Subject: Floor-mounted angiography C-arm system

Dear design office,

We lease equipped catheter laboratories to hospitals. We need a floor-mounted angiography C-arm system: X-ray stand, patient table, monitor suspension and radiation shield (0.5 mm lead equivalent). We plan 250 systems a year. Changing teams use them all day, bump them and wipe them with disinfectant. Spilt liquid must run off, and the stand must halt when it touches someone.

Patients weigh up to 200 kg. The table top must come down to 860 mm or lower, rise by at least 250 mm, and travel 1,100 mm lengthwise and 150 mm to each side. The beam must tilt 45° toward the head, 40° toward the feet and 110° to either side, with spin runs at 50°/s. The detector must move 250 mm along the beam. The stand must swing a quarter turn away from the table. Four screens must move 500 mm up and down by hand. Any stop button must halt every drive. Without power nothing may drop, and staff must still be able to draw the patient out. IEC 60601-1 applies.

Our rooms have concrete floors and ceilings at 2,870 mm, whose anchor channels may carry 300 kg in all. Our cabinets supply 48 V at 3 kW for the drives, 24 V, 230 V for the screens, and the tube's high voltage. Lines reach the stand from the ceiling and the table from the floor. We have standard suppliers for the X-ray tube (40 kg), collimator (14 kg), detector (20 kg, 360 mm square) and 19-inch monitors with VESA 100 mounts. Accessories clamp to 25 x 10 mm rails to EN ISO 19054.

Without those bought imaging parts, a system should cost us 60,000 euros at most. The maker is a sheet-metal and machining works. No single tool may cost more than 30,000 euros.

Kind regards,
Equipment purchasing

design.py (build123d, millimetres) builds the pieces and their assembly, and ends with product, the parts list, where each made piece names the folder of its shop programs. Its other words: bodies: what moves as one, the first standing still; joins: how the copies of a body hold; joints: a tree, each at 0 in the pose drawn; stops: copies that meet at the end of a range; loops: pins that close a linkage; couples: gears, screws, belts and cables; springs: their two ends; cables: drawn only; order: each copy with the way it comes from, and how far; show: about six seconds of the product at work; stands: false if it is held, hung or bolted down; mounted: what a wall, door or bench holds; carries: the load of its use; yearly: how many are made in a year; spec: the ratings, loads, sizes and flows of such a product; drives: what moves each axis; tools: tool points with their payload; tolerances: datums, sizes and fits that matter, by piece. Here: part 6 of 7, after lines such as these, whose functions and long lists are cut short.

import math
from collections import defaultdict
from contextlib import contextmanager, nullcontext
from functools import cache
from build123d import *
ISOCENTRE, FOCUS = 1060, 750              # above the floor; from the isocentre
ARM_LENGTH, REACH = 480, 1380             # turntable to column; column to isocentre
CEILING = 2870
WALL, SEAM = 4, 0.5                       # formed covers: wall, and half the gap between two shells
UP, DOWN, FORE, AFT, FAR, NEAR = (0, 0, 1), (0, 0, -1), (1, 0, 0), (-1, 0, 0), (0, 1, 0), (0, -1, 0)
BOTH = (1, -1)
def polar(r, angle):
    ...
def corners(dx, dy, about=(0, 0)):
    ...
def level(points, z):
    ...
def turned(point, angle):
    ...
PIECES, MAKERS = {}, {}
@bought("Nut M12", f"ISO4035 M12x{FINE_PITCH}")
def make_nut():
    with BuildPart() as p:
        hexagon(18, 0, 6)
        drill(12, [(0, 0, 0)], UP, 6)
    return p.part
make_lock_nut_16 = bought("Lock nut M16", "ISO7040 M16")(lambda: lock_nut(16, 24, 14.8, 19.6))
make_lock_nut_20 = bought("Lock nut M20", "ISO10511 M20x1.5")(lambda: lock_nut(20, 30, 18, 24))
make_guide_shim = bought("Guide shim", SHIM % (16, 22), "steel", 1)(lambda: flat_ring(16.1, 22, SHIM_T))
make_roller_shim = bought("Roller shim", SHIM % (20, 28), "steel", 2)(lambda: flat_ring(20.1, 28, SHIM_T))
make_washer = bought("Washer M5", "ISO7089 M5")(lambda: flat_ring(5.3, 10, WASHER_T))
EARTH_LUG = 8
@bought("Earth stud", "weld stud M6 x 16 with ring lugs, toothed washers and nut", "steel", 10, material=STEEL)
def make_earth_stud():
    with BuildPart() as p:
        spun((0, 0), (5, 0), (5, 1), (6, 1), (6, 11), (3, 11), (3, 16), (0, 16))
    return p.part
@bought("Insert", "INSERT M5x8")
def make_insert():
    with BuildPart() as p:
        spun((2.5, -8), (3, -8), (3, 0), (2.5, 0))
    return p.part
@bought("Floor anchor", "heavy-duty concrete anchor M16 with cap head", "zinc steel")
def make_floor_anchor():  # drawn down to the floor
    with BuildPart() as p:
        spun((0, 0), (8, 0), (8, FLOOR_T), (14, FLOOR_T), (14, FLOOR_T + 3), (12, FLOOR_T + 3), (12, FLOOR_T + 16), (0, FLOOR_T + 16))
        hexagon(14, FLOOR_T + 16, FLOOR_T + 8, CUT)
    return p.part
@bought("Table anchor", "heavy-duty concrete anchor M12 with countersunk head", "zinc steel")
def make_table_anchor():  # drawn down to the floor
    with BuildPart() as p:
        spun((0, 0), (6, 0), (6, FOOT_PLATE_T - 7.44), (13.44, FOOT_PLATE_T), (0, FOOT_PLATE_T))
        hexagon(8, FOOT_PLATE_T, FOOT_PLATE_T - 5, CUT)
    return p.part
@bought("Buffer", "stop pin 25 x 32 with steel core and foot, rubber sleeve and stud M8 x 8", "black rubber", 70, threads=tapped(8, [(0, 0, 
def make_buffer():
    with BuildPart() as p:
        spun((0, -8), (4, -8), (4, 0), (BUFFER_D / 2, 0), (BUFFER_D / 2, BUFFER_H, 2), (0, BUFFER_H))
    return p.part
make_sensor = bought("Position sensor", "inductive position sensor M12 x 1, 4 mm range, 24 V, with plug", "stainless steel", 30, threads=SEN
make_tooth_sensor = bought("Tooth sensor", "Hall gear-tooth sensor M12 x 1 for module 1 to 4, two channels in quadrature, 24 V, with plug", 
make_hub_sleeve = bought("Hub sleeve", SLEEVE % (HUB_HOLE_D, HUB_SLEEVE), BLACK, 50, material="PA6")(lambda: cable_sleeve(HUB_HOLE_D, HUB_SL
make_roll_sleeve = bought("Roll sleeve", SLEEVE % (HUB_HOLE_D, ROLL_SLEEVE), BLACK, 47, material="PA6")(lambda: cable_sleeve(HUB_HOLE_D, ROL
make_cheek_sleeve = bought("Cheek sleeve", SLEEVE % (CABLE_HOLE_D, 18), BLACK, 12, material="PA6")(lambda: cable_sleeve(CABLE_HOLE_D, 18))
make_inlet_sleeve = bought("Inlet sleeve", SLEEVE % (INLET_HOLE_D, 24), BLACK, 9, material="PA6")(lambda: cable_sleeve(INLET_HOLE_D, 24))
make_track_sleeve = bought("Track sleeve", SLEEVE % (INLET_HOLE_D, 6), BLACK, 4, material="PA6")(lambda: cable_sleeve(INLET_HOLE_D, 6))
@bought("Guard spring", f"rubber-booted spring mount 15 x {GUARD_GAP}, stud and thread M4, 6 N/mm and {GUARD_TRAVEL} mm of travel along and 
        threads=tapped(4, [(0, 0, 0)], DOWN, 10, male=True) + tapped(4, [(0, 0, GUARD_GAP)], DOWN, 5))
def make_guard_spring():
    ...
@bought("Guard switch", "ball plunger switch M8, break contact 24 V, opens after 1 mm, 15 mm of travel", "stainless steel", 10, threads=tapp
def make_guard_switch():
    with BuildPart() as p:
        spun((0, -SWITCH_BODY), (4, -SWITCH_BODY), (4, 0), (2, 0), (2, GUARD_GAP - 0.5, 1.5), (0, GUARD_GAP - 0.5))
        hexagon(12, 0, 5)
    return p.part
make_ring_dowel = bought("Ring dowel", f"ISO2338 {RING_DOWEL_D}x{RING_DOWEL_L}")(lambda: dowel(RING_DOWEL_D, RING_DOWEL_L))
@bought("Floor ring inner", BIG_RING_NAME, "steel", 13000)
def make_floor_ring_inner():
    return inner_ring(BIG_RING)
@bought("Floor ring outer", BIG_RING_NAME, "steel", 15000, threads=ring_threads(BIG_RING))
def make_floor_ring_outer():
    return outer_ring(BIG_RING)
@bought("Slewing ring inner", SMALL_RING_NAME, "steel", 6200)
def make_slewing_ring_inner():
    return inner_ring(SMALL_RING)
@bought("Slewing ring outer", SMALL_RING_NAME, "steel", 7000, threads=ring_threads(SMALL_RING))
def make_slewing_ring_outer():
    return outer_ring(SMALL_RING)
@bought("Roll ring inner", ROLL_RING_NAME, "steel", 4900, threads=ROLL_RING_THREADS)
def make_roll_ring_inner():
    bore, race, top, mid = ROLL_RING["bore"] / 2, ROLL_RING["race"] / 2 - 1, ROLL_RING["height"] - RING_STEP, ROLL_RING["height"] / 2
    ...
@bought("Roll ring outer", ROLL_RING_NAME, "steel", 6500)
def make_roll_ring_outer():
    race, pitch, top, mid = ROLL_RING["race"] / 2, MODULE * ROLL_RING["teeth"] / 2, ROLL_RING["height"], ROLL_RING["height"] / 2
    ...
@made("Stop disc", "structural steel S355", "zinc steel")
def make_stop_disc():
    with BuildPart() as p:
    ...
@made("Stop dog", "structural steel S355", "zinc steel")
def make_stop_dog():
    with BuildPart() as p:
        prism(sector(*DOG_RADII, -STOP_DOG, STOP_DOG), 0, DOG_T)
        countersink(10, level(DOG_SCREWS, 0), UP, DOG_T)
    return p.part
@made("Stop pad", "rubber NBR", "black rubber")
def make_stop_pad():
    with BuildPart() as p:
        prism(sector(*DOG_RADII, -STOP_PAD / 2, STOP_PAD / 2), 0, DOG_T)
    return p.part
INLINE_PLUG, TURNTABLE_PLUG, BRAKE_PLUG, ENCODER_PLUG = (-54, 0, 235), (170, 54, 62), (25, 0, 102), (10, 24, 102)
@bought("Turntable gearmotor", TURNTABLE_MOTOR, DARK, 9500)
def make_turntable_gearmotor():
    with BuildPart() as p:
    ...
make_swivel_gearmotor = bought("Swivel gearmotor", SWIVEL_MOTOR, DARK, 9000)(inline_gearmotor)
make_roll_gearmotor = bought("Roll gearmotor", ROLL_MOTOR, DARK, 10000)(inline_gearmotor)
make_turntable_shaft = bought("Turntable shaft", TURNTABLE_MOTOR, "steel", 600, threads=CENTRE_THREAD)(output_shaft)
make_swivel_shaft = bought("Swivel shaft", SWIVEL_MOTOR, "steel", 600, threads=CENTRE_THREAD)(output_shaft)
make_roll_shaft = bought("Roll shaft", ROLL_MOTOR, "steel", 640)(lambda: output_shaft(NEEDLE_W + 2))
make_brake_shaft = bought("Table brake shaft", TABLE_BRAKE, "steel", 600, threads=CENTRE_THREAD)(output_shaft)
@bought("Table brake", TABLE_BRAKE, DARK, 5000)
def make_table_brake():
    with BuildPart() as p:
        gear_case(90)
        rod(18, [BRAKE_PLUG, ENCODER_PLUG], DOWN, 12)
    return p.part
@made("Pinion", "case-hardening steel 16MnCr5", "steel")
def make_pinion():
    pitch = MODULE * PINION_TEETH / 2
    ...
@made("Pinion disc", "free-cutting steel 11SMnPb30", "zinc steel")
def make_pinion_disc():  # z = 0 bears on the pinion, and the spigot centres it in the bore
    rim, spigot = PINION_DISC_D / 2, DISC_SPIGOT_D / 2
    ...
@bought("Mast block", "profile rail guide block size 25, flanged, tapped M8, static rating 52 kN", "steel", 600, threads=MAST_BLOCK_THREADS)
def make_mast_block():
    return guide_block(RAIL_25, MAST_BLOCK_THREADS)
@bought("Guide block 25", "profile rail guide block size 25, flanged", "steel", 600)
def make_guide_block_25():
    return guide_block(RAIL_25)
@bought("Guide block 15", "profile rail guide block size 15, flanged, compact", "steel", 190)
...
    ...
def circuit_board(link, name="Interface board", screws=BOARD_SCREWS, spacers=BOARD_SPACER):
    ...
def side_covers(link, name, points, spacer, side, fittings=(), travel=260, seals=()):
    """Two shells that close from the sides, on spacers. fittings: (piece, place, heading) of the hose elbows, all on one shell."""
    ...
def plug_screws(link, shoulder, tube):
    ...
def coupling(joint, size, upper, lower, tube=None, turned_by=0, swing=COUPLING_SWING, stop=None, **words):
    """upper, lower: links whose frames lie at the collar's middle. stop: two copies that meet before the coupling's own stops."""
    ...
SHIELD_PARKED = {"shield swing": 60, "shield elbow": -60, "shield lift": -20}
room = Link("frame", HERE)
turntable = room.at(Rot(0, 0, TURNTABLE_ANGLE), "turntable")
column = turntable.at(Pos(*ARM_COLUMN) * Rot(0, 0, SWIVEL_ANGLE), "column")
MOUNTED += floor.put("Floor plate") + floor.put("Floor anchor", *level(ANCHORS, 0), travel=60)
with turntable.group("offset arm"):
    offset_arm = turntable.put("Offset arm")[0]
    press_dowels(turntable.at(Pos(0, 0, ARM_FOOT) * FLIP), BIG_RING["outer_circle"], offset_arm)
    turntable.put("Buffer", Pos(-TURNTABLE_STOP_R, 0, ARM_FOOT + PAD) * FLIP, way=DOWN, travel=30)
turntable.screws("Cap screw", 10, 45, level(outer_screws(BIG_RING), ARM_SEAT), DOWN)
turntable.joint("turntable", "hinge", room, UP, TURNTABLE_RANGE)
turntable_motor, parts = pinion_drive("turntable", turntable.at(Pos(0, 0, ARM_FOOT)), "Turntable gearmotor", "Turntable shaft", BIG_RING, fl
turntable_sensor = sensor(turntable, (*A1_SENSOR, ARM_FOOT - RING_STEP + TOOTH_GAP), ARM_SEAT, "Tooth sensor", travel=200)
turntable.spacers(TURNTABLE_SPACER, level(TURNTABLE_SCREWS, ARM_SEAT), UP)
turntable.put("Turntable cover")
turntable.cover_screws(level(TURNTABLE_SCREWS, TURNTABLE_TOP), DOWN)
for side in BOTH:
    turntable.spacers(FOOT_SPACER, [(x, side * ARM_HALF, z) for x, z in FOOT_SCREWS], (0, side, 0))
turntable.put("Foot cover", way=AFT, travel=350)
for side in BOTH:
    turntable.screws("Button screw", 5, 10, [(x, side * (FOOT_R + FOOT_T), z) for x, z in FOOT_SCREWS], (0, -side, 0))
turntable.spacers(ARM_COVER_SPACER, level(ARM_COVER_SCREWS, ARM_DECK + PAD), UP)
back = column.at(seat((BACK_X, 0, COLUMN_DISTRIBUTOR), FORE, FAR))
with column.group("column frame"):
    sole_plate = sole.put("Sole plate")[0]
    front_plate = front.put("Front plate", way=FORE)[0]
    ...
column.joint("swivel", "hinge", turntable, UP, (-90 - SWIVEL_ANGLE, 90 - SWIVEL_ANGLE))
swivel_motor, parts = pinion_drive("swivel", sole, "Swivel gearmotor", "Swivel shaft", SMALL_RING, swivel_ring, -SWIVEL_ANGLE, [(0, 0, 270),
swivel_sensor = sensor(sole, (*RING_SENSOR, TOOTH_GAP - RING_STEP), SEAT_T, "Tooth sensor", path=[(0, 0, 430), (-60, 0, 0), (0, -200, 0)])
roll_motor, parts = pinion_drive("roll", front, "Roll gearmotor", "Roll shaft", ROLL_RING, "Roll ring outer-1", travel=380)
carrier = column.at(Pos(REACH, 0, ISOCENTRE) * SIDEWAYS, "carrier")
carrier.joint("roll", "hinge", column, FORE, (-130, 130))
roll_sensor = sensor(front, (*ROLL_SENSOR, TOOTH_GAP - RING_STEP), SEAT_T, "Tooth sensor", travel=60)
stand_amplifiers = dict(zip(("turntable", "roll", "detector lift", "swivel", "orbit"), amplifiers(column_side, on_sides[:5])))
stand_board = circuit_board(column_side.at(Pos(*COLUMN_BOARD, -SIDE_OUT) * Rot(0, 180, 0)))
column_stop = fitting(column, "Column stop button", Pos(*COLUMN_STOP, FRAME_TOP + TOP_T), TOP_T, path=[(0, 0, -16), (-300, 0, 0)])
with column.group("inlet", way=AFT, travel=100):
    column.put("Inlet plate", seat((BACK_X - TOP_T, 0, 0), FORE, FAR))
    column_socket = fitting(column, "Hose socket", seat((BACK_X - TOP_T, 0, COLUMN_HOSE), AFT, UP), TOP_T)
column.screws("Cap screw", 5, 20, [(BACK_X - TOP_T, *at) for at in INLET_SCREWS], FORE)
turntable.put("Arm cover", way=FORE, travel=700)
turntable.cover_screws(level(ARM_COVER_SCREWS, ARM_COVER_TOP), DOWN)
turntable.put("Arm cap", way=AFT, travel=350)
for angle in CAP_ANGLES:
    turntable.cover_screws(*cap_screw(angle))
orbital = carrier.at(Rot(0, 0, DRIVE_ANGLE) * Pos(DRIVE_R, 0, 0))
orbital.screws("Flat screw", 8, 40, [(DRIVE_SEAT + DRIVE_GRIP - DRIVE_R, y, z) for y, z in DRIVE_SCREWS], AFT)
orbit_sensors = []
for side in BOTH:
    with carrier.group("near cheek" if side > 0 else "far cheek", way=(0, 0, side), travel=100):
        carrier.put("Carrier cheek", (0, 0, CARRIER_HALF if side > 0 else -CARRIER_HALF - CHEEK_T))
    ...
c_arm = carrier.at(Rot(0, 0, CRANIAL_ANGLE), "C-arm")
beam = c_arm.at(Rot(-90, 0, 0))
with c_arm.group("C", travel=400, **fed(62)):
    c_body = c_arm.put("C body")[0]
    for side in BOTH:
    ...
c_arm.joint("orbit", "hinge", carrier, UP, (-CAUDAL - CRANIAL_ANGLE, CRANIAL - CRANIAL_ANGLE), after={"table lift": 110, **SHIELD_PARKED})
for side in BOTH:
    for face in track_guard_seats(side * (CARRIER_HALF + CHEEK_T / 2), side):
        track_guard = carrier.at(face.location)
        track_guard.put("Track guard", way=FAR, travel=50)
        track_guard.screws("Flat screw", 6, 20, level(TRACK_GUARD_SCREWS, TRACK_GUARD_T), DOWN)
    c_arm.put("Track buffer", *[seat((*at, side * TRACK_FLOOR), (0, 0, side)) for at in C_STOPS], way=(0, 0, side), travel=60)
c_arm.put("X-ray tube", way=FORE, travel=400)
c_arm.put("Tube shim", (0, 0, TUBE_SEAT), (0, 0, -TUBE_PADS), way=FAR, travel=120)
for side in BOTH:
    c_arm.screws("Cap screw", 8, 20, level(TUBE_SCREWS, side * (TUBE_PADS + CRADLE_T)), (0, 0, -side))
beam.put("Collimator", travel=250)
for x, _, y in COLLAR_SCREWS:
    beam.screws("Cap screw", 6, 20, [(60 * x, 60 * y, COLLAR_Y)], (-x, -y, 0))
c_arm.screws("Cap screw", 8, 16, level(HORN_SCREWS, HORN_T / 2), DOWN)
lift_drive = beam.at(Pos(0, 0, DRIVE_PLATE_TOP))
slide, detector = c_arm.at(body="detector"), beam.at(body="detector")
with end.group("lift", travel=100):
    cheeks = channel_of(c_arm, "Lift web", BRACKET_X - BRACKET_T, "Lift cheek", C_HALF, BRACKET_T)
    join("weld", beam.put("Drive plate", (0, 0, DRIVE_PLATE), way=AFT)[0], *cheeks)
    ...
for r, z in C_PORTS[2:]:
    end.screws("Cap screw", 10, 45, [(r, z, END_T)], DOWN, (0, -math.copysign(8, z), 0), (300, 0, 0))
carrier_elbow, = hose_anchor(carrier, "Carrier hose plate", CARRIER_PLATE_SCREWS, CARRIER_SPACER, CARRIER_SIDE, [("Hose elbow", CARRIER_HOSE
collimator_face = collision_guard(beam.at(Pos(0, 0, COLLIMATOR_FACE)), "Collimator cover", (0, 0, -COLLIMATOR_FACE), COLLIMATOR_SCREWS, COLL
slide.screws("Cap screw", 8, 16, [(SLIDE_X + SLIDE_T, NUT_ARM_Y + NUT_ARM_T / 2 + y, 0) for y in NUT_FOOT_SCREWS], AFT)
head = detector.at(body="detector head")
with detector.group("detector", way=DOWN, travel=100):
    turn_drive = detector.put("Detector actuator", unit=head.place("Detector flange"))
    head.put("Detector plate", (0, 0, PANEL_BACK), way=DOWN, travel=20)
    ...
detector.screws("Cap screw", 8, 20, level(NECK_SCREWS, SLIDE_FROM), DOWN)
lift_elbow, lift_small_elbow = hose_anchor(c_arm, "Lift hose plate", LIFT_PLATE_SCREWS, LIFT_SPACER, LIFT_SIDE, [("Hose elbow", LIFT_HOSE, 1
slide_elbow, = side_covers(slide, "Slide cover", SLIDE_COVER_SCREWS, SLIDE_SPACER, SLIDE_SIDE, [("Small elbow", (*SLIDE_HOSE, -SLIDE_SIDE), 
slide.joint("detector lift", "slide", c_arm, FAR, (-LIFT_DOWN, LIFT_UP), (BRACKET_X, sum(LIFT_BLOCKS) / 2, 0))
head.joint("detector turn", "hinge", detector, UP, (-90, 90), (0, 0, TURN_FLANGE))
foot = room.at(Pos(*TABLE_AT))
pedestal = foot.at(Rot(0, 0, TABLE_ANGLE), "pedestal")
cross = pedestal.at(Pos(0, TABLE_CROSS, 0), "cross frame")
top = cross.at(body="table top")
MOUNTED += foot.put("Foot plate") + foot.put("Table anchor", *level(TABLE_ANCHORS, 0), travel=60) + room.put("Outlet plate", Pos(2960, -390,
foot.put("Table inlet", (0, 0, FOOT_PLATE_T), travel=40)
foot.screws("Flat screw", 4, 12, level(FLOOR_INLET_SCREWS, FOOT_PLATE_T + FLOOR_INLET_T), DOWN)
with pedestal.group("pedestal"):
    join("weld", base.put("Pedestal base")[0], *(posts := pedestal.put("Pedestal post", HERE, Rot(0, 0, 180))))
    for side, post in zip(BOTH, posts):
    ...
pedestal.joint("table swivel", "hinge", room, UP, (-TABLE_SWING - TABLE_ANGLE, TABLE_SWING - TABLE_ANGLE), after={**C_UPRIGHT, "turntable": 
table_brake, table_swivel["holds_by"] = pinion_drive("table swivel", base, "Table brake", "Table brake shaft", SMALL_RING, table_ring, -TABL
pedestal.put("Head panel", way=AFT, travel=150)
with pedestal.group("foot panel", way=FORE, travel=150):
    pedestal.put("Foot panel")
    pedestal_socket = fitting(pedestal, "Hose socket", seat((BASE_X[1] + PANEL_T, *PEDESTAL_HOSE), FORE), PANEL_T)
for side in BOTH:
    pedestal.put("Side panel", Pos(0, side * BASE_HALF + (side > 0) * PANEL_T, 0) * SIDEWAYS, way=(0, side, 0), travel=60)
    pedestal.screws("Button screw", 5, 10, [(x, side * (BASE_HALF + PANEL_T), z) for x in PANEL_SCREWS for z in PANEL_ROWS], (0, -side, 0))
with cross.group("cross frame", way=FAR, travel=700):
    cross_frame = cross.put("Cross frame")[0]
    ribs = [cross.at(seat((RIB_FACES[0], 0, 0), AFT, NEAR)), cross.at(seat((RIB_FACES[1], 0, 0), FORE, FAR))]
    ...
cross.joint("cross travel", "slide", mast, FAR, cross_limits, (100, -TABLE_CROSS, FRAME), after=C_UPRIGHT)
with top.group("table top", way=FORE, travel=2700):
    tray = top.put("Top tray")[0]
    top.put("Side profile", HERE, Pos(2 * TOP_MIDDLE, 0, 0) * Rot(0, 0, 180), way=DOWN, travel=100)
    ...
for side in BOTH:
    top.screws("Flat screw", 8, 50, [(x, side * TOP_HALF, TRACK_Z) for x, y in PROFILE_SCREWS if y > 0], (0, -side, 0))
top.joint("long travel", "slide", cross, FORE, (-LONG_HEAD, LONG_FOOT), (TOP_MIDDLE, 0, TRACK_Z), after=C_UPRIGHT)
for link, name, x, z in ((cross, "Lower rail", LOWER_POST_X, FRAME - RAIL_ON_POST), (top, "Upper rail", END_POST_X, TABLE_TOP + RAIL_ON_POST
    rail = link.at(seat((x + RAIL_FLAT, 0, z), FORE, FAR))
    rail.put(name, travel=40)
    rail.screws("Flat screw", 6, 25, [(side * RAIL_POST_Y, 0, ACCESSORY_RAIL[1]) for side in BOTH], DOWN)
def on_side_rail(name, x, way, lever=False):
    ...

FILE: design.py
def tableside_module(name, x, controls=()):
    with on_side_rail(name, x, AFT, lever=True) as link:
        housing, panel = link.put(name)[0], "Keypad" if controls else "Touch panel"
        link.panel = fitting(link, panel, MODULE_DESK * Pos(*PANEL_BUSH), MODULE_WALL)
        join("glue", housing, f"{panel}-{len(PLACES[panel])}")
        link.controls = [fitting(link, piece, place, MODULE_WALL) for piece, place in [(piece, MODULE_DESK * Pos(*at)) for piece, at in controls] + [("Stop button", MODULE_STOP)] * bool(controls)]
        with link.group(f"{name} lid".lower(), way=DOWN, travel=30):
            lid = link.put("Module lid", (0, 0, MODULE_FLOOR - LID_T))
            join("press", *lid, *link.put("Cable bush", Pos(*LID_CABLE, MODULE_FLOOR - LID_T) * FLIP, way=DOWN, travel=10))
            link.board = circuit_board(link.at(Pos(*JUNCTION_AT, MODULE_FLOOR)), "Junction board", JUNCTION_SCREWS, SHORT_SPACER)
        link.screws("Tapping screw", 4.2, 25, level(LID_SCREWS, MODULE_FLOOR - LID_T), UP)
        link.put("Rail claw", way=FAR, travel=40)
        link.screws("Button screw", 5, 12, level(CLAW_SCREWS, MODULE_FLOOR - LID_T), UP)
    return link


def rail_clamp(name, x):
    with on_side_rail(name, x, FORE) as link:
        join("press", *link.put(name), *link.put("Insert", Pos(*CLAMP_AT) * FLIP, way=DOWN, travel=15))  # the knurled insert is set in hot
    return link


modules = [tableside_module("Table module", MODULES[2], [("Collimator joystick", at) for at in SMALL_STICKS] + [("Table knob", BRAKE_KNOB)]),
           tableside_module("Stand module", MODULES[1], list(zip(("Stand joystick", "Detector joystick"), GRIP_STICKS))),
           tableside_module("Touch module", MODULES[0])]
holder = rail_clamp("Switch holder", HOLDER_X)
join("rests", *holder.put("Hand switch", travel=100), "Switch holder-1")
rail_clamp("Rail end stop", LEVER_X)

# ---- ceiling: hose outlet, rails and monitor suspension
# The screws go into the building's ceiling channels
HOSE_OUTLET = (25, -60)
outlet = room.at(Pos(*HOSE_OUTLET, CEILING) * FLIP)
with outlet.group("ceiling inlet"):
    MOUNTED += outlet.put("Hose flange")
    outlet.put("Supply gland", way=DOWN, travel=30)
MOUNTED += outlet.screws("Cap screw", 12, 70, level(CEILING_SCREWS, 10), DOWN, (0, 0, 100), (-300, 0, 0))
rails = room.at(Pos(sum(CEILING_RAIL) / 2, BOOM_AT[1], 0))
MOUNTED += rails.put("Ceiling rail", HERE, Rot(0, 0, 180), way=DOWN)
MOUNTED += room.screws("Cap screw", 12, 70, [(x, BOOM_AT[1] + side * y, CEILING - 10) for x in CEILING_ANCHORS for y in ANCHOR_ROWS for side in BOTH], UP)
track = room.at(Pos(0, BOOM_AT[1], 0))
with track.group("cable track", way=DOWN):
    MOUNTED += track.put("Cable track")
    join("press", MOUNTED[-1], *track.put("Track sleeve", Pos(TRACK_FEED, TRACK_Y, CEILING - TRACK_WALL) * FLIP, path=[(0, 0, -15), (-300, 0, 0)]))
    track_elbow = fitting(track, "Small elbow", seat((TRACK_ELBOW[0], TRACK_Y - TRACK_SIZE[0] / 2, TRACK_ELBOW[1]), NEAR, AFT), TRACK_WALL, path=[(0, 0, -16), (-100, 0, 0)])
    track.put("Buffer", Pos(TRACK_X[0] + 40, TRACK_Y, TRACK_FOOT) * FLIP, way=DOWN, travel=30)
MOUNTED += track.screws("Cap screw", 8, 30, [(x, TRACK_Y, CEILING - TRACK_WALL) for x in TRACK_ANCHORS], UP, (0, 0, -TRACK_SIZE[1]))
track.put("Hose tray", way=DOWN, travel=150)
track.screws("Button screw", 5, 10, [(x, HOSE_TRAY_ROWS[1], TRACK_FOOT - HOSE_TRAY_T) for x in HOSE_TRAY_SCREWS], UP)
MOUNTED += track.screws("Cap screw", 6, 25, [(x, HOSE_TRAY_ROWS[0], CEILING - HOSE_TRAY_T) for x in HOSE_TRAY_SCREWS], UP)

trolley = room.at(Pos(*BOOM_AT), "trolley")
fork = trolley.at(Rot(0, 0, BOOM_HEADING), "boom fork")
fork_side = fork.at(Pos(0, 0, BOOM_PIVOT) * SIDEWAYS)
boom, boom_link = fork_side.at(Rot(0, 0, -BOOM_DROP), "boom"), fork_side.at(Pos(0, LINK_UP) * Rot(0, 0, -BOOM_DROP), "boom link")
hanger = fork_side.at(Pos(*polar(BOOM_LENGTH, -BOOM_DROP)), "hanger")
tow = trolley.at(Pos(0, TOW_Y, BOOM_RING - TOW_TUBE[0] / 2))
with trolley.group("trolley", way=FORE, travel=2400):
    join("weld", *trolley.put("Trolley"), *(tow_tube := tow.put("Tow tube", way=DOWN, travel=100)))
    join("press", *tow_tube, *[tow.put("Tube bush", seat((x, 0, 0), way, UP), way=way, travel=20)[0] for x, way in zip(TOW_X, (AFT, FORE))])
    trolley_rollers = [stud_rollers(trolley.at(seat((0, side * (CEILING_RAIL_Y - 3), TROLLEY_Z), (0, -side, 0), FORE)), "Track roller", [(x, 0) for x in TROLLEY_ROLLERS], TROLLEY_T) for side in BOTH]
    boom_buffers = trolley.put("Buffer", *[Pos(*at, BOOM_RING) * FLIP for at in swing_stops()], way=DOWN, travel=30)
    clips = [hose_clip(trolley.at(seat((*at, BOOM_RING), DOWN, NEAR))) for at in TROLLEY_CLIPS]
    slewing_ring("Boom ring", trolley.at(Pos(0, 0, BOOM_RING) * FLIP), fork.at(Pos(0, 0, BOOM_RING) * FLIP * Rot(0, 0, 22.5)))
rail_buffers = [room.put("Track buffer", *[seat((x, BOOM_AT[1] + side * (CEILING_RAIL_Y + 20), TROLLEY_Z), (0, -side, 0)) for x in CEILING_STOPS], way=(0, -side, 0), travel=40) for side in BOTH]
trolley_limits = [x - BOOM_AT[0] - roller + way * (10 + TRACK_ROLLER_D / 2) for x, roller, way in zip(CEILING_STOPS, TROLLEY_ROLLERS, BOTH)]
trolley.joint("trolley", "slide", room, FORE, trolley_limits, (0, 0, TROLLEY_Z), holds_by="hand")
stops("trolley", *zip(trolley_limits, trolley_rollers[0], rail_buffers[0]))


def lugs(link, name, inner=LUG_IN, outer=LUG_IN + LUG_T):
    return [link.put(name, (0, 0, inner if side > 0 else -outer), way=(0, 0, side), travel=100)[0] for side in BOTH]


def boom_pin(link, at, sprung=False):
    pin, behind = link.put("Boom pin", (*at, PIN_GRIP / 2), travel=130)[0], link.at(Pos(*at, -PIN_GRIP / 2) * FLIP)
    if sprung:
        behind.put("Take-up ring", travel=30)
        behind.put("Disc spring", (0, 0, TAKE_UP), travel=30)
        for k in range(2):
            behind.put("Thin nut M16", (0, 0, TAKE_UP + DISC_SPRING_H + k * THIN_NUT_H), travel=30)
    else:
        behind.put("Lock nut M16", travel=30)
    return pin


def pivot_bushes(link, tube):
    for side in BOTH:
        join("press", tube, *link.put("Pivot bush", *[seat((x, 0, side * BOOM_TUBE[0] / 2), (0, 0, side)) for x in (0, BOOM_LENGTH)], way=(0, 0, side), travel=15))


with fork.group("fork", way=DOWN):
    join("weld", fork.put("Fork plate", (0, 0, FORK_PLATE))[0], *(fork_lugs := lugs(fork_side, "Fork lug")))
    fork_buffer = fork.put("Buffer", (-SWING_BUFFER_R, 0, FORK_PLATE + FORK_PLATE_T), travel=30)[0]
fork.screws("Cap screw", 10, 40, level(FORK_SCREWS, FORK_PLATE), UP)
fork.joint("boom swing", "hinge", trolley, UP, (-BOOM_SWING, BOOM_SWING), (0, 0, BOOM_RING), holds_by=["Boom ring inner-1", "Boom ring outer-1"])
stops("boom swing", (BOOM_SWING, fork_buffer, boom_buffers[0]), (-BOOM_SWING, fork_buffer, boom_buffers[1]))
with boom.group("boom arm", way=FORE):
    boom_arm = boom.put("Boom arm")[0]
    join("weld", boom_arm, *lugs(boom, "Spring lug", BOOM_TUBE[0] / 2))
    boom_earth = earth_stud(boom, Pos(*BOOM_EARTH, BOOM_TUBE[0] / 2), boom_arm)
    pivot_bushes(boom, boom_arm)
    lift_washers = lugs(boom, "Friction washer", BOOM_TUBE[0] / 2, LUG_IN)
boom_pin(fork_side, (0, 0), sprung=True)
with boom_link.group("boom link", way=FORE):
    pivot_bushes(boom_link, *boom_link.put("Boom link"))
boom_pin(fork_side, (0, LINK_UP))
stop_pins = [boom_pin(fork_side, at) for at in boom_stops()]
spring_from, spring_to = spring_ends()
gas_springs = fork_side.put("Gas spring", *[seat((*spring_from, side * SPRING_SIDE), UP, Vector(spring_to) - Vector(spring_from)) for side in BOTH], way=NEAR)
boom_pin(fork_side, spring_from)
boom_pin(boom, SPRING_AT)
monitors = room.at(Pos(*hanger.point()[:2]) * Rot(0, 0, MONITOR_HEADING), "monitor frame")
neck = monitors.at(Pos(0, 0, NECK) * Rot(0, 0, 90), "hanger")
with hanger.group("hanger", way=NEAR):
    hanger_plate = hanger.put("Hanger plate", Pos(0, HANGER_PLATE) * Rot(-90, 0, 0))[0]
    join("weld", hanger_plate, *lugs(hanger, "Hanger lug"), *(neck_tube := neck.put("Neck tube", (0, 0, COLLAR), way=DOWN)))
    turn_stop = neck.put("Turn stop", SIDEWAYS, way=FORE)[0]
    join("weld", turn_stop, *neck_tube)
boom_pin(hanger, (0, 0))
boom_pin(hanger, (0, LINK_UP))
boom_limits = (BOOM_DROP - BOOM_LOW, BOOM_DROP - BOOM_HIGH)
boom.joint("boom lift", "hinge", fork, UP, boom_limits, holds_by=[lift_washers[1], fork_lugs[1]])
stops("boom lift", *[(at, boom_arm, pin) for at, pin in zip(boom_limits, stop_pins)])
boom_link.joint("boom link", "hinge", fork, UP)
hanger.joint("hanger", "hinge", boom, UP)
LOOPS = [{"between": ["boom link", "hanger"], "at": hanger.point((0, LINK_UP, 0)), "axis": hanger.way(UP)}]
SPRINGS = [{"copy": copy, "from": ["boom fork", fork_side.point((*spring_from, side * SPRING_SIDE))], "to": ["boom", boom.point((*SPRING_AT, side * SPRING_SIDE))]} for copy, side in zip(gas_springs, BOTH)]
boom_elbow, = side_covers(boom, "Boom cover", BOOM_COVER_SCREWS, BOOM_SPACER, BOOM_SIDE, [("Small elbow", (*BOOM_ELBOW, KNUCKLE_SIDE), 240)], 160)
coupling("monitor turn", "Large", neck, neck.at(body="monitor frame"), swing=MONITOR_SWING, stop=(turn_stop, "Frame bow-1"))
with monitors.group("monitor frame", way=DOWN, travel=100):
    post = monitors.put("Monitor post", seat((0, POST_AXIS, 0), FORE, UP))[0]
    head_plate = monitors.put("Post plate", (0, 0, HEAD_PLATE))[0]
    handle_plate = monitors.put("Post plate", (0, 0, HANDLE_PLATE), way=DOWN)[0]
    monitor_beam = monitors.put("Monitor beam", (0, BEAM_Y + 20, MONITOR_Z), way=NEAR)[0]
    join("weld", post, head_plate, handle_plate, monitor_beam)
    monitor_earth = earth_stud(monitors, seat((0, POST_AXIS + POST_TUBE[1] / 2, MONITOR_LEADS - 60), FAR, UP), post)
    join("weld", head_plate, *monitors.put("Neck tube", Pos(0, 0, NECK - COLLAR) * Rot(0, 0, 90) * FLIP))
    join("weld", monitor_beam, *monitors.put("Monitor plate", *[Pos(x, BEAM_Y, MONITOR_Z) * SIDEWAYS for x in MONITORS], way=NEAR))
    handles = monitors.put("Handle", (0, 0, HANDLE_Z), Pos(0, 0, HANDLE_Z) * Rot(0, 180, 0), way=DOWN)
    frame_posts = monitors.put("Frame post", *[(side * FRAME_POST_X, FRAME_POST_Y, HANDLE_PLATE) for side in BOTH])
    bow = monitors.put("Frame bow", Pos(0, FRAME_POST_Y, 0) * SIDEWAYS)[0]
    for handle, frame_post in zip(handles, frame_posts):
        join("weld", handle, handle_plate, frame_post)
        join("weld", frame_post, monitor_beam, bow)
plug_screws(neck.at(body="monitor frame"), -COLLAR, LARGE_TUBE)
for x, y, z in [(0, 1, MONITOR_LEADS)] + [(side, 0, z) for side in BOTH for z in (MONITOR_LEADS, VIDEO_LEADS)]:
    join("press", post, *monitors.put("Cable bush", seat((x * POST_TUBE[0] / 2, POST_AXIS + y * POST_TUBE[1] / 2, z), (x, y, 0)), way=(x, y, 0), travel=10))
for name, z in (("Head cover", HEAD_PLATE), ("Handle cover", HANDLE_PLATE)):
    monitors.put(name, Pos(0, BOX_BACK, z) * SIDEWAYS, way=NEAR)
monitors.cover_screws([(x, BOX_BACK - BOX_DEPTH, HEAD_PLATE + 5) for x in BOX_SCREWS], FAR)
monitors.put("Knob screw", *[seat((x, BOX_BACK - BOX_DEPTH, HANDLE_PLATE + 5), NEAR) for x in BOX_SCREWS], way=NEAR, travel=20)
monitors.put("Monitor", *[(x, MONITOR_BACK, MONITOR_Z) for x in MONITORS], way=NEAR)
monitors.screws("Button screw", 4, 12, [(x, BEAM_Y, z) for at in MONITORS for x, z in corners(100, 100, (at, MONITOR_Z))], NEAR)

# ---- radiation shield
shield_post = room.at(Pos(*SHIELD_POST) * Rot(0, 0, SHIELD_ARM_HEADING))
shield_arm = shield_post.at(body="shield arm")
elbow_hub = shield_arm.at(Pos(SHIELD_ARM, 0, SHIELD_ARM_Z - COLLAR) * Rot(0, 0, 180))
elbow_turn = SPRING_ARM_HEADING - SHIELD_ARM_HEADING + 180
elbow = elbow_hub.at(Rot(0, 0, elbow_turn), "shield elbow")
root_fork = elbow.at(Pos(0, 0, ELBOW_Z - SHIELD_ARM_Z + COLLAR))
spring_arm = root_fork.at(Rot(0, KNUCKLE_BEND, 0), "spring arm")
parallel_rod = root_fork.at(Pos(0, 0, CRANK) * Rot(0, KNUCKLE_BEND, 0), "parallel rod")
tip_fork = spring_arm.at(Pos(0, 0, SPRING_ARM) * Rot(0, 180 - KNUCKLE_BEND, 0), "shield wrist")
stem_socket = tip_fork.at(Pos(0, 0, WRIST_Z - STEM_SWIVEL) * Rot(0, 180, 0))
stem = room.at(Pos(*tip_fork.point()[:2]) * Rot(0, 0, SHIELD_HEADING), "shield")
ball_stud = stem.at(Pos(0, -SHIELD_OFF, SHIELD_Z) * SIDEWAYS)
pane = ball_stud.at(Rot(0, 0, SHIELD_ROLL), "pane")
with shield_post.group("shield post", way=DOWN):
    MOUNTED += shield_post.put("Ceiling flange", (0, 0, CEILING - 10))
    join("weld", MOUNTED[-1], *shield_post.put("Shield post", (0, 0, POST_FOOT), way=DOWN))
MOUNTED += shield_post.screws("Cap screw", 12, 70, level(CEILING_SCREWS, CEILING - 10), UP)
swing = Pos(0, 0, POST_FOOT - COLLAR)
coupling("shield swing", "Large", shield_post.at(swing), shield_arm.at(swing))
with shield_arm.group("shield arm", way=DOWN, travel=100):
    arm_tube = shield_arm.put("Shield arm", (0, 0, SHIELD_ARM_Z + 48))[0]
    join("weld", arm_tube, *shield_arm.put("Neck tube", Pos(0, 0, SHIELD_ARM_Z + NECK_L) * FLIP), *(hub_tube := elbow_hub.put("Elbow hub", (0, 0, COLLAR))))
    join("press", *hub_tube, *elbow_hub.put("Tube cap", (0, 0, COLLAR + ELBOW_HUB_L), travel=10))
plug_screws(shield_arm.at(swing), -COLLAR, LARGE_TUBE)
coupling("shield elbow", "Small", elbow_hub, elbow, ELBOW_HUB_D, elbow_turn, after={"shield swing": 80})
root_fork.put("Knuckle sleeve", (0, 0, KNUCKLE_REACH), way=DOWN, travel=60)
plug_screws(elbow, -COLLAR, SMALL_TUBE)
root = root_fork.put("Knuckle fork", unit=spring_arm.place("Spring arm") + parallel_rod.place("Parallel rod") + tip_fork.place("Knuckle fork"), way=DOWN, travel=60)[:2]
plug_screws(root_fork, KNUCKLE_REACH, SMALL_TUBE)
tip_fork.put("Knuckle sleeve", (0, 0, KNUCKLE_REACH), travel=60)
plug_screws(tip_fork, KNUCKLE_REACH, SMALL_TUBE)
spring_arm.joint("shield lift", "hinge", elbow, FAR, (-KNUCKLE_SWING, KNUCKLE_SWING), holds_by=root, after={"shield swing": 60, "shield elbow": -60})
stops("shield lift", (-KNUCKLE_SWING, *root), (KNUCKLE_SWING, *root))
parallel_rod.joint("parallel rod", "hinge", elbow, FAR)
tip_fork.joint("shield wrist", "hinge", spring_arm, FAR)
LOOPS.append({"between": ["parallel rod", "shield wrist"], "at": tip_fork.point((0, 0, -CRANK)), "axis": tip_fork.way(FAR)})
cone = stem_socket.at(body="shield")
coupling("shield turn", "Small", stem_socket, cone)
with stem.group("stem", way=DOWN, travel=60):
    stem_tube = stem.put("Stem", Rot(0, 0, 90) * SIDEWAYS)[0]
    join("weld", stem_tube, *cone.put("Stem cone", (0, 0, -COLLAR - CONE_L), travel=60))
plug_screws(cone, -COLLAR, SMALL_TUBE)
ball = ball_stud.put("Ball stud", FLIP, unit=pane.place("Ball socket", FLIP), travel=40)
ball_stud.screws("Button screw", 5, 12, [(STEM_D / 2, 0, -z) for z in SPIGOT_SCREWS], AFT)
pane.joint("pane", "ball", stem, UP, at=(0, 0, -BALL_Z), holds_by=ball, after=SHIELD_PARKED,
           range={"tilt": [-BALL_TILT, BALL_TILT], "lean": [-BALL_TILT, BALL_TILT], "turn": [-180, 180]})
pane.put("Shield", travel=40)
pane.put("Retaining disc", (0, 0, SHIELD_T), travel=20)
pane.screws("Flat screw", 4, 25, level(HUB_SCREWS, SHIELD_T + 4), DOWN)

# ================================================================ cables
CABLES = []
HOSE, LEAD, POWER, SIGNAL, HIGH_VOLTAGE = "#b9bdb0 plastic", "#e4e2d6 plastic", "#d9731c plastic", "#3c7a46 plastic", "#6d7075 plastic"
EARTH, COOLANT = "#a8c030 plastic", "#2a4a8a plastic"
HEAVY, MEDIUM, LIGHT = 14, 11, 8  # hybrid cables with power cores of 4, 1.5 and 0.75 mm2, for 30, 16 and 8 A


def cable(d, finish, *stations):
    CABLES.append({"d": d, "finish": finish, "through": list(stations)})


def backward(stations):
    return [[*s[:2], *[[0.0 - v for v in way] for way in s[2:]]] for s in stations[::-1]]


def within(hose, u, v):
    """A cable's stations inside a hose, off its middle."""
    return [[body, rounded(Vector(point) + Vector(0.6 * u, 0.8 * v, 0.6 * u), 1), *way] for body, point, *way in hose]


# ---- hoses, corrugated but drawn smooth
# The ceiling hose is 2590 long and needs 2090 at the worst of turntable and swivel; the C's hose is 2110 long and needs 1950.
socket_end = lambda link, way=UP, neck=SOCKET_NECK: link.spot(0, 0, 8 + neck, way)
CEILING_HOSE = [outlet.spot(0, 0, 70, UP), *room.spots((-42, -60, 2240), (-134, -50, 1944), (-331, -30, 1642), (-603, 0, 1427), (-934, 50, 1333)), column.spot(-560, 0, 1235), socket_end(column_socket, DOWN)]
C_HOSE = [carrier_elbow.spot(*mouth(HOSE_D), FORE), *carrier.spots((-1050, -330, -215), (-1000, -600, -250), (-900, -765, -390), (-800, -620, -540), (-770, -330, -500), (-810, -80, -330)), lift_elbow.spot(*mouth(HOSE_D), AFT)]

DETECTOR_HOSE = [lift_small_elbow.spot(*mouth(SMALL_HOSE_D), FORE), *c_arm.spots((-390, 570, -155), (-355, 465, -160)), slide.spot(-240, 490, -150), slide_elbow.spot(*mouth(SMALL_HOSE_D), AFT)]
TABLE_HOSE = [socket_end(pedestal_socket), *pedestal.spots((520, -65, 90), (715, -150, 135)), *cross.spots((830, -45, 200), (815, 60, 320)), socket_end(frame_socket, DOWN, LONG_NECK)]
# The loop's middle moves half as far as the trolley, and just reaches the tow tube's tip at the near stop.
LOOP_X, LOOP_R, LOOP_Z = BOOM_AT[0] + TOW_X[0] + trolley_limits[0] / 2 - 10, 3 * SMALL_HOSE_D, TRACK_FOOT + SMALL_HOSE_D / 2 + 1
BOOM_HOSE = [track_elbow.spot(*mouth(SMALL_HOSE_D), FORE), *[track.spot(LOOP_X + polar(LOOP_R, a)[0], TOW_Y + LOOP_R + polar(LOOP_R, a)[1], LOOP_Z, (*polar(1, a + 90), 0)) for a in (90, 180, 270)],
             *[tow.spot(x, 0, 0, FORE) for x in TOW_X], *[clip.spot(0, 0, CLIP_Z, AFT) for clip in clips],
             *trolley.spots((275, 160, 2735), (330, 165, 2560), (310, 170, 2410), (215, 250, 2360), (100, 280, 2455)), boom_elbow.spot(*mouth(SMALL_HOSE_D), AFT)]
cable(HOSE_D, HOSE, *CEILING_HOSE)
cable(HOSE_D, HOSE, *C_HOSE)
cable(SMALL_HOSE_D, HOSE, *DETECTOR_HOSE)
cable(HOSE_D, "#a9ad96 plastic", *TABLE_HOSE)
cable(SMALL_HOSE_D, HOSE, *BOOM_HOSE)


# ---- stand
def from_amplifier(link, plug, window=True):
    """Out of the plug, and in through the side plate's window."""
    x, y, z = AMPLIFIER_PLUGS[plug]
    return [link.spot(x, y, z, FAR)] + [link.spot(x, y + 45, z - 45, DOWN)] * window


def from_board(link, plug, lane=0):
    """Off the board, and over its edge through the window."""
    x, y = BOARD_PLUGS[plug]
    return [link.spot(x, y, 0, UP), link.spot(x + lane, (y + 108) / 2, 36 - y / 4, FAR), link.spot(x + lane, 108 - y / 4, -30, DOWN)]


def through_hub(u, v, start=FRONT_X - 50):
    """Along the roll axis through both sleeves, u upward and v to the far side."""
    return [column.spot(start, v, ISOCENTRE + u, FORE), carrier.spot(CARRIER_BACK + 12, u, -v, FORE)]


def from_ceiling(line):
    """In its lane through the gland and the ceiling's hose into the column."""
    _, u, v = HARNESS[line]
    lane = [[body, rounded(Vector(point) + (Vector(b[1]) - Vector(a[1])).cross(Vector(FAR)).normalized() * u + Vector(FAR) * v, 1)]
            for a, (body, point), b in zip(CEILING_HOSE, CEILING_HOSE[1:-1], CEILING_HOSE[2:])]
    return [*[outlet.spot(u, -v, z, UP) for z in (1, 70)], *lane, *[column_socket.spot(u, v, z, DOWN) for z in (8 + SOCKET_NECK, -10)]]


# The harness is of torsion-rated lines (180 deg/m). It is held only at the column's socket and the carrier's elbow, 780 apart along it, so the roll's 130 degrees twist it by 167 deg/m.
# It lies about the axis, where a full roll lengthens no line by more than 7, and hangs in a slack bow in the column.
def to_c(u, v, bow=False):
    """Through the hub and the carrier's hose to the lift's elbow."""
    hub = [column.spot(-25, v, ISOCENTRE + u - 12, FORE), *through_hub(u, v, FRONT_X - 30)] if bow else through_hub(u, v)
    lane = [carrier.spot(CARRIER_HOSE[0] - 0.9 * v, CARRIER_HOSE[1] + 0.9 * u, -z, DOWN) for z in (CARRIER_HALF, CARRIER_SIDE)]
    x, _, z = mouth(HOSE_D)
    out_of = lambda elbow, a, b: [elbow.spot(x - back, 0.9 * a, z + 0.9 * b, FORE) for back in (HOSE_D / 2, 0)]
    return hub + [*lane, *out_of(carrier_elbow, v, u), *within(C_HOSE[1:-1], u, v), *backward(out_of(lift_elbow, u, v)), c_arm.spot(LIFT_HOSE[0] + 0.9 * v, LIFT_HOSE[1] + u, -110, UP)]


def through_c(u, v):
    """Through the hollow C, u outside its middle and v to the near side."""
    along = lambda angle: (*polar(1, angle + 90), 0)
    entry = [c_arm.spot(-254, 862, v - 40), c_arm.spot(*turned((C_MID + u, -END_T), C_FROM), v, along(C_FROM))]
    return entry + [c_arm.spot(*polar(C_MID + u, a), v, along(a)) for a in range(C_FROM + 1, C_TO + 1, 25)]


def in_elbow(link, u, v):
    """Through a small elbow, from behind the wall to its mouth."""
    x, _, z = mouth(SMALL_HOSE_D)
    return [link.spot(u, v, -18, UP), link.spot(u, v, 8, UP), link.spot(x - SMALL_HOSE_D / 2, v, z - u, FORE), link.spot(x, v, z - u, FORE)]


def down_swivel(v):
    return [column.spot(CABLE_HOLE[0], v, 560, DOWN), column.spot(CABLE_HOLE[0], v, SOLE + 5, DOWN), turntable.spot(40 - ARM_LENGTH, v, 240, DOWN)]


port = lambda link, k: link.spot(*DISTRIBUTOR_PORTS[k], UP)
side_port = lambda link, k: link.spot(DISTRIBUTOR_PORTS[k][0], 2 * DISTRIBUTOR_PORTS[k][1], 18, NEAR if k < 4 else FAR)
sensor_end = lambda link, way=DOWN: link.spot(0, 0, 42 if way == DOWN else 39, way)
lug = lambda stud, side: stud.spot(6 * side, 0, EARTH_LUG, (-side, 0, 0))
cable(5, EARTH, *from_ceiling("earth"), lug(column_earth, -1))
cable(5, EARTH, *backward([lug(column_earth, 1)]), *to_c(18, 13), *c_arm.spots((-256, 858, -30), (-262, 880, 45)), lug(lift_earth, -1))
cable(20, POWER, *from_ceiling("power"), *column.spots((-105, -42, 1090), (-120, -64, 980), (-148, -58, 870)), *backward([side_port(back, 4)]))
cable(8, SIGNAL, *from_board(stand_board, "link"), *column.spots((-30, 50, 1095), (-100, 62, 1000), (-148, 54, 870)), *backward([side_port(back, 7)]))
cable(4, SIGNAL, *from_board(stand_board, "stop"), column_stop.spot(0, 0, -17, UP))
cable(5, SIGNAL, *from_board(stand_board, "chain"), *column.spots((-40, 58, 1085), (-95, 70, 1000), (-135, 52, 865), (-150, 20, 815)), *backward([side_port(back, 6)]))
for joint, k, d in (("turntable", 0, MEDIUM), ("swivel", 3, MEDIUM), ("roll", 4, HEAVY), ("orbit", 7, HEAVY)):
    cable(d, POWER, *from_amplifier(stand_amplifiers[joint], "bus"), *backward([port(back, k)]))
cable(LIGHT, POWER, *from_amplifier(stand_amplifiers["detector lift"], "bus"), *column.spots((0, -45, 1085), (-50, -66, 1000), (-65, -58, 860), (-85, -22, 775)), *backward([port(back, 5)]))
cable(MEDIUM, POWER, *from_amplifier(stand_amplifiers["turntable"], "motor"), column.spot(10, -20, 690), *down_swivel(10), *turntable.spots((-360, 60, 150), (-200, 100, 139), (-45, 108, 139)), turntable_motor.spot(*TURNTABLE_PLUG, NEAR))
cable(MEDIUM, POWER, *from_amplifier(stand_amplifiers["swivel"], "motor"), *column.spots((-30, 20, 705), (-130, 0, 665), (-160, 0, 610)), swivel_motor.spot(*INLINE_PLUG, FORE))
cable(HEAVY, POWER, *from_amplifier(stand_amplifiers["roll"], "motor"), *column.spots((-30, -58, 810), (-70, -62, 900), (-85, -45, 975), (-120, -12, 990)), roll_motor.spot(*INLINE_PLUG, FORE))
cable(HEAVY, POWER, *from_amplifier(stand_amplifiers["orbit"], "motor"), *column.spots((-40, 58, 830), (-55, 64, 930), (-35, 50, 1030)), *through_hub(8, 25),
      *[carrier.spot(ORBITAL_HOLE[0], y, 0, NEAR) for y in (-100, -138)], orbital.spot(*ORBITAL_PLUG, FAR))
cable(LIGHT, POWER, *from_amplifier(stand_amplifiers["detector lift"], "motor"), *to_c(-13, -14), c_arm.spot(-280, 800, -25), lift_drive.spot(MOTOR_X, *LIFT_PLUG[1:], DOWN))
cable(6, SIGNAL, *from_amplifier(stand_amplifiers["detector lift"], "motor"), *to_c(-14, 14), *c_arm.spots((-246, 850, -52), (-250, 930, -40), (-262, 985, -12)), screw_brake.spot(*SCREW_BRAKE_PLUG, FORE))
for line, side in zip(("anode", "cathode"), BOTH):
    cable(14, HIGH_VOLTAGE, *from_ceiling(line), *to_c(6, side * 10, True), *through_c(6, side * 10), *c_arm.spots((-50, -932, side * 22), (65, -925, side * 50), (135, -895, side * 92)), c_arm.spot(150, TUBE_Y - 50, side * 118, FAR))
for name, d, finish, u, v in (("flow", 10, COOLANT, -4, 18), ("return", 10, COOLANT, -4, -18), ("anode drive", 7, POWER, 18, -13)):
    cable(d, finish, *from_ceiling(name), *to_c(u, v, True), *through_c(-8, TUBE_PORTS[name][2]), c_arm.spot(*TUBE_PORTS[name], FORE))
round_tube = lambda z: c_arm.spots((-80, -922, 38 + z), (-10, -905, 60 + z), (80, -870, 95 + z), (95, -785, 112 + z), (85, -718, 85 + z))
to_slide = lambda u, v: [*c_arm.spots((-256, 812, -68), (-272 + u, 755, -44)), c_arm.spot(LIFT_SMALL_HOSE[0] + u, LIFT_SMALL_HOSE[1] + v, -C_HALF, DOWN), *in_elbow(lift_small_elbow, u, v),
                         *within(DETECTOR_HOSE[1:-1], u, v), *backward(in_elbow(slide_elbow, u, v)), slide_elbow.spot(u, v, -SLIDE_SPACER - WALL - SLIDE_T - 2, DOWN)]
cable(6, SIGNAL, *from_ceiling("collimator"), *to_c(-6, 0, True), *through_c(0, 22), *round_tube(0), c_arm.spot(66, PORT_Y + 2, 30, FAR))
cable(8, SIGNAL, *from_ceiling("detector"), *to_c(-16, 0, True), *to_slide(-4, -2), slide.spot(-35, 550, -12), detector.spot(0, -4, SLIDE_FROM, DOWN), head.spot(0, -4, PANEL_BACK, DOWN))
cable(7, POWER, port(back, 6), *column.spots((-85, 25, 775), (-75, 58, 860), (-65, 56, 980), (-30, 35, 1040)), *to_c(-7, 8), *to_slide(4, -2), slide.spot(-35, 560, 10), detector.spot(*TURN_PLUG, DOWN))

# The switches at each end of the C lie in one loop, which is led round the beam.
switch = lambda face, at: face.spot(at[0], at[1] + math.copysign(6, at[1]), 2.5)
cable(3, SIGNAL, *from_board(stand_board, "sensor 6", 3), *to_c(-7, -8), *to_slide(0, 5), slide.spot(-35, 550, -22), detector.spot(0, 7, SLIDE_FROM, DOWN), head.spot(0, 7, TURN_FLANGE + 4, DOWN),
      *[head.spot(0, y, PANEL_BACK + z, FAR) for y, z in ((16, 2.5), (60, 2.5), (84, 9), (174, 4))], head.spot(10, PANEL_HALF + 4, PANEL_BACK - 10, DOWN), head.spot(100, PANEL_HALF + 4, PANEL_FRONT - 2.5, FORE), switch(detector_face, GUARD_SWITCHES[1]))
cable(3, SIGNAL, *from_board(stand_board, "sensor 6", -3), *to_c(-11, 0), *through_c(0, 28), *round_tube(5), c_arm.spot(66, -685, 52, FAR), *[c_arm.spot(x, PORT_Y - 1, 60, FORE) for x in (76, 112)],
      *[c_arm.spot(121, y, 62, FAR) for y in (PORT_Y + 10, COLLIMATOR_FACE - 6)], c_arm.spot(108, COLLIMATOR_FACE + 3, 90), switch(collimator_face, COLLIMATOR_SWITCHES[1]))
cable(2, SIGNAL, switch(detector_back, BACK_SWITCHES[2]), head.spot(-110, 128, HOUSING_SEAT - 2), head.spot(-40, 174, PANEL_BACK + 4, FAR), head.spot(-46, PANEL_HALF + 4, PANEL_BACK - 10, DOWN),
      head.spot(-100, PANEL_HALF + 4, PANEL_FRONT - 2.5, AFT), switch(detector_face, GUARD_SWITCHES[3]))
for face, switches in ((detector_face, GUARD_SWITCHES), (detector_back, BACK_SWITCHES), (collimator_face, COLLIMATOR_SWITCHES)):
    for a, b in ((1, 0), (0, 2), (2, 3), (3, 1)):
        way = (Vector(switches[b]) - Vector(switches[a])).normalized() * 6.5
        out = Vector(20 * math.copysign(bool(way.Y), switches[a][0]), 0)
        cable(2, SIGNAL, *[face.spot(p.X, p.Y, 2.5) for p in (Vector(switches[a]) + way, Vector(switches[a]) + way * 5 + out, Vector(switches[b]) - way * 5 + out, Vector(switches[b]) - way)])
for unit, face, first, (w, h), sides in ((head, detector_face, GUARD_SWITCHES[1], (PANEL_HALF, PANEL_HALF), DETECTOR_SIDES), (beam, collimator_face, COLLIMATOR_SWITCHES[0], COLLIMATOR_HALF, COLLIMATOR_SIDES)):
    def beside(at, out, hand):
        """From a side switch along the unit's side to its corner."""
        across, (deep, wide) = Vector(-out[1], out[0]) * hand, (w, h) if out[0] else (h, w)
        wall = Vector(0, 0, at[2]) + Vector(out) * (deep + 2)
        rise = max(4, (wall - Vector(at)).dot(Vector(out)) + 2)
        return [unit.spot(*p) for p in (Vector(at) + Vector(out) * 4 + across * 6, Vector(at) + Vector(out) * rise + across * 9, wall + across * 30, wall + across * (wide - 40), wall + across * (wide - 12))]
    cable(2, SIGNAL, face.spot(first[0] + 6.5, first[1], 2.5), face.spot(first[0] + 14, first[1] * 0.7, 2.5), face.spot(w + 3, first[1] * 0.5, 2.5), *beside(*sides[0], 1)[2::-1])
    for a, b in zip(sides, sides[1:] + sides[:1]):
        cable(2, SIGNAL, *beside(*a, 1), *beside(*b, -1)[::-1])
past_roll_motor = lambda x: column.spots((x, 55, 1085), (x, 70, 1000), (x + 10, 68, 860))
cable(4, SIGNAL, *from_board(stand_board, "sensor 1", -8), *past_roll_motor(30), *down_swivel(-10), *turntable.spots((-350, -50, 160), (-190, -80, 150)), sensor_end(turntable_sensor))
cable(4, SIGNAL, *from_board(stand_board, "sensor 2", 2), *past_roll_motor(20), column.spot(62, -50, 560), sensor_end(swivel_sensor))
cable(4, SIGNAL, from_board(stand_board, "sensor 3")[0], *column.spots((15, 135, 975), (48, 122, 970)), sensor_end(roll_sensor))
for side, one in zip(BOTH, orbit_sensors):
    hole = carrier.spot(CARRIER_HOSE[0] + 6, CARRIER_HOSE[1] - 14, side * 88, (0, 0, side))
    cable(4, SIGNAL, *from_board(stand_board, "sensor 4", 3 * side), *through_hub(18, -side * 6), hole, carrier.spot(-1050, -25, side * 112), sensor_end(one, FORE))
cable(4, SIGNAL, *from_board(stand_board, "sensor 5"), *to_c(20, 0), *c_arm.spots((-295, 815, -45), (-352, 775, 30), (-345, 762, 92), (-280, 750, 97)), sensor_end(lift_sensor, FORE))

# ---- table
up_table_hose = lambda y, z: [pedestal.spot(BASE_X[1] - 10, y, PEDESTAL_HOSE[1] + z, FORE), *within(TABLE_HOSE, z, y), cross.spot(FRAME_HOSE[0] - z, FRAME_HOSE[1] + y, FRAME + 5, UP)]
over_frame = lambda *points: cross.spots(*[(x, y, FRAME_FLOOR + z) for x, y, z in points])
through_rib = lambda k, off=0: [ribs[1].spot(RIB_HOLES[k][0] + off, RIB_HOLES[k][1], z, DOWN) for z in (RIB_T + 2, 0)]
INLET_TOP = FOOT_PLATE_T + FLOOR_INLET_T
# The supply leaves the inlet on the swivel's axis, with the earth beside it. Sleeve and clip only guide them, so they twist all the way to the hose's socket.
under_jack = lambda y, z: [pedestal.spot(x, y, BASE_TOP + z, FORE) for x in (JACK_X[0] + 4, MAST[0] / 2 + 10)]
cable(HEAVY, POWER, foot.spot(0, 0, INLET_TOP, UP), *[pedestal.spot(TABLE_INLET[0] - 6, 0, z, UP) for z in (BASE + 8, BASE_TOP + 4)], jack_clip.spot(0, -5, CLIP_Z + 3, AFT),
      *pedestal.spots((5, 20, 475), (-35, 10, 510), (-65, -20, 450), (-30, -30, 300), (6, -20, 160, DOWN)), *under_jack(-19, 11),
      *up_table_hose(-14, 4), *over_frame((735, 135, 45), (665, 130, 28)), *backward([side_port(table_distributor, 7)]))
cable(5, EARTH, foot.spot(9, -7, INLET_TOP, UP), *[pedestal.spot(TABLE_INLET[0] + 3, -7, z, UP) for z in (BASE + 8, BASE_TOP + 4)], jack_clip.spot(0, 8, CLIP_Z - 5, AFT),
      *pedestal.spots((30, 10, 460), (30, 40, 430), (32, 36, 300), (32, 24, 130, DOWN)), *under_jack(24, 6),
      *up_table_hose(0, -10), *over_frame((785, 135, 34), (760, 182, 16)), lug(table_earth, 1))
cable(HEAVY, POWER, pedestal.spot(JACK_X[1], 0, JACK_SEAT + 8, FORE), *up_table_hose(0, 12), *over_frame((745, 50, 48), (700, -30, 45), (655, -80, 28)), *backward(from_amplifier(table_amplifiers[2], "motor", False)))
from_release = lambda plug: [release.spot(*RELEASE_PLUGS[plug], FAR)]
from_brake = lambda plug, lane: [table_brake.spot(*plug, UP), *pedestal.spots((-15, 24 + lane, 225), (12 + lane, 18, 150, DOWN)), *under_jack(16, 8 + lane), *up_table_hose(14, lane)]
cable(5, SIGNAL, *from_brake(ENCODER_PLUG, 6), *over_frame((830, 25, 48)), table_board.spot(*BOARD_PLUGS["encoder"], 0, DOWN))
cable(5, SIGNAL, *from_brake(BRAKE_PLUG, 0), *over_frame((770, 160, 42), (700, 175, 34), (600, 152, 48), (500, 105, 35)), *backward(from_release("swivel")))
cable(4, SIGNAL, table_board.spot(*BOARD_PLUGS["brake"], 0, UP), *over_frame((790, 10, 44), (750, 70, 50), (690, 135, 52), (590, 143, 52), (515, 120, 35)), *backward(from_release("board")))
cable(5, SIGNAL, port(table_distributor, 4), *over_frame((540, 62, 54), (528, 100, 42)), *backward(from_release("supply")))
for name, motor, side, way in (("long travel", long_motor, -1, [(225, 75, 22)]), ("cross travel", cross_motor, 1, [(215, 25, 14), (190, -20, 18), (145, -28, 26)])):
    x, y, z = SLIDE_RELEASE
    cable(4, SIGNAL, *from_release(name), *over_frame((390, 80 - 5 * side, 6)), *through_rib(2, -2.1 * side), *over_frame(*way), motor.spot(x, side * y, z, (0, -side, 0)))
cable(LIGHT, POWER, *from_amplifier(table_amplifiers[1], "motor", False), *over_frame((470, -60, 18), (400, 80, 16), (332, 195, 14)), *through_rib(1), *over_frame((180, 240, 24)), long_motor.spot(*SLIDE_PLUG, AFT))
cable(LIGHT, POWER, *from_amplifier(table_amplifiers[0], "motor", False), *through_rib(0), *over_frame((205, -120, 16), (155, -180, 22), (104, -210, 27)), cross_motor.spot(*SLIDE_PLUG, AFT))
for k, link in enumerate(table_amplifiers):
    cable((LIGHT, LIGHT, HEAVY)[k], POWER, *from_amplifier(link, "bus", False), *backward([side_port(table_distributor, k)]))
cable(8, SIGNAL, table_board.spot(*BOARD_PLUGS["link"], 0, UP), *over_frame((725, -58, 44), (665, -75, 24)), *backward([side_port(table_distributor, 3)]))
cable(4, SIGNAL, port(table_distributor, 3), *over_frame((650, -7, 53), (685, -14, 50), (770, -36, 44)), table_board.spot(*BOARD_PLUGS["stop"], 0, DOWN))
cable(5, SIGNAL, port(table_distributor, 7), *over_frame((655, 40, 53), (700, 10, 50), (810, -50, 46)), table_board.spot(*BOARD_PLUGS["chain"], 0, DOWN))
through_gland = lambda x, y: [lead_gland.spot(x, y, z, DOWN) for z in (8 + GLAND_NECK, -16)]
LOOPS_DOWN = [[(424, -465, 455), (490, -460, 295), (623, -455, 272), (750, -440, 403), (715, -410, 627)],
              [(262, -450, 640), (420, -440, 400), (600, -435, 330), (735, -425, 450), (700, -400, 650)],
              [(70, -450, 560), (229, -450, 439), (406, -450, 442), (572, -435, 534), (665, -400, 690)]]

MODULE_PLUGS = [("stick 1", "stick 3", "stick 2", "knob", "stop"), ("stick 1", "stick 3", "stop"), ()]
for k, (module, loop) in enumerate(zip(modules, LOOPS_DOWN)):
    y = -TOP_HALF - 14 - 8 * k
    cable(7, LEAD, module.board.spot(*JUNCTION_PLUGS["lead"], 0, UP), module.spot(LID_CABLE[0], LID_CABLE[1] + 20, 2, NEAR), *[module.spot(*LID_CABLE, MODULE_FLOOR + z, DOWN) for z in (4, -LID_T - 2)],
          *top.spots(*loop, (688, y - 32, 790), (715, y - 18, 842), (HOLDER_X, y, 848), (790, y - 18, 842), (812, y - 32, 780), (860, y - 24, 600)), *cross.spots((885, -330 - 8 * k, 440), (880, -220, 380 - 8 * k), (870, -70, 450)),
          *through_gland(*polar(6.5, 120 * k)), *over_frame((810, 36 - 8 * k, 48), (720, 60 + 12 * k, 50), (670 - 30 * k, 120 + 10 * k, 42)), *backward([side_port(table_distributor, 6 - k)]))
    for control, plug in zip([module.panel] + module.controls, ("panel", *MODULE_PLUGS[k])):
        cable(2, SIGNAL, control.spot(0, 0, -17, DOWN), module.board.spot(*JUNCTION_PLUGS[plug], 0, DOWN))
cord_end = top.spot(HOLDER_X + 35, -403, 270, DOWN)
cable(12, LEAD, holder.spot(0, -38, -53, DOWN), cord_end)  # the coiled part of the cord
cable(4, LEAD, cord_end, *cross.spots((860, -340, 205), (880, -176, 263), (870, -13, 409)), *through_gland(0, 0), *over_frame((858, 0, 46), (852, -55, 48)), table_board.spot(*BOARD_PLUGS["hand switch"], 0, DOWN))

# ---- monitors
along_track = lambda u, v: track.spots(*[(TRACK_FEED + u, TRACK_Y + v, CEILING - z, DOWN) for z in (0, 10)], *[(x, TRACK_Y + 10 + v, TRACK_ELBOW[1] - 8 + u, FORE) for x in (TRACK_FEED + 70, TRACK_ELBOW[0] - 50)])
into_boom = lambda u, v: [*along_track(u, v), *in_elbow(track_elbow, 0.7 * u, 0.8 * v), *within(BOOM_HOSE[1:-1], u, v),
                          *backward(in_elbow(boom_elbow, 0.7 * u, 0.8 * v)), boom.spot(20, -62 + v, 74 + u / 2), boom.spot(200, -36 + v, 70 + u / 2)]
into_post = lambda x, y: [*boom.spots((880, -30 - x, 66 + y), (1020, -58, 28 + x)), hanger.spot(-50, -35, 2 * x), hanger.spot(y, HANGER_PLATE, x, NEAR),
                          monitors.spot(x, y, NECK - 50, DOWN), monitors.spot(x, 10 + y, HEAD_PLATE, DOWN), monitors.spot(x, POST_AXIS - y, MONITOR_LEADS + 70, DOWN)]
for side in BOTH:
    inner, outer = side * (MONITORS[2] - 120), side * (MONITORS[3] - 120)
    cable(8, LEAD, *into_boom(0, 6 * side), boom.spot(560, -18 + 5 * side, 74), *into_post(4.5 * side, 0),
          monitors.spot(side * POST_TUBE[0] / 2, POST_AXIS, MONITOR_LEADS, (side, 0, 0)), monitors.spot(inner, MONITOR_BACK, MONITOR_LEADS, NEAR))
    cable(8, LEAD, monitors.spot(inner + side * 240, MONITOR_BACK, MONITOR_LEADS, FAR), monitors.spot(outer, MONITOR_BACK, MONITOR_LEADS, NEAR))
    for lane, x in zip(BOTH, (inner, outer)):
        cable(3, LEAD, *into_boom(-8, side * (4 + 1.5 * lane)), boom.spot(560, -30 + 3 * side, 66 + 2 * lane), *into_post(side * (3.5 + 1.6 * lane), -7),
              *[monitors.spot(side * (POST_TUBE[0] / 2 + u), POST_AXIS - 2 * lane, VIDEO_LEADS, (side, 0, 0)) for u in (-8, 4)], monitors.spot(x, MONITOR_BACK, VIDEO_LEADS, NEAR))
cable(4, EARTH, *into_boom(8, 0), lug(boom_earth, -1))
cable(4, EARTH, *backward([lug(boom_earth, 1)]), boom.spot(560, 0, 70), *into_post(0, 6), monitors.spot(0, POST_AXIS + POST_TUBE[1] / 2, MONITOR_LEADS, FAR),
      monitors.spot(0, POST_AXIS + 52, MONITOR_LEADS - 20, DOWN), lug(monitor_earth, 1))

def copies(name):
    return [place * MAKERS[name]() for place in PLACES[name]]


if __name__ == "__main__":
    assembly = Compound(children=[
        *copies("Floor plate"),  # Floor plate
        *copies("Floor anchor"),  # Floor anchor
        *copies("Ring dowel"),  # Ring dowel
        *copies("Floor ring outer"),  # Floor ring outer
        *copies("Floor ring inner"),  # Floor ring inner
        *copies("Cap screw M10x40"),  # Cap screw M10x40
        *copies("Buffer"),  # Buffer
        *copies("Offset arm"),  # Offset arm
        *copies("Cap screw M10x45"),  # Cap screw M10x45
        *copies("Turntable shaft"),  # Turntable shaft
        *copies("Turntable gearmotor"),  # Turntable gearmotor
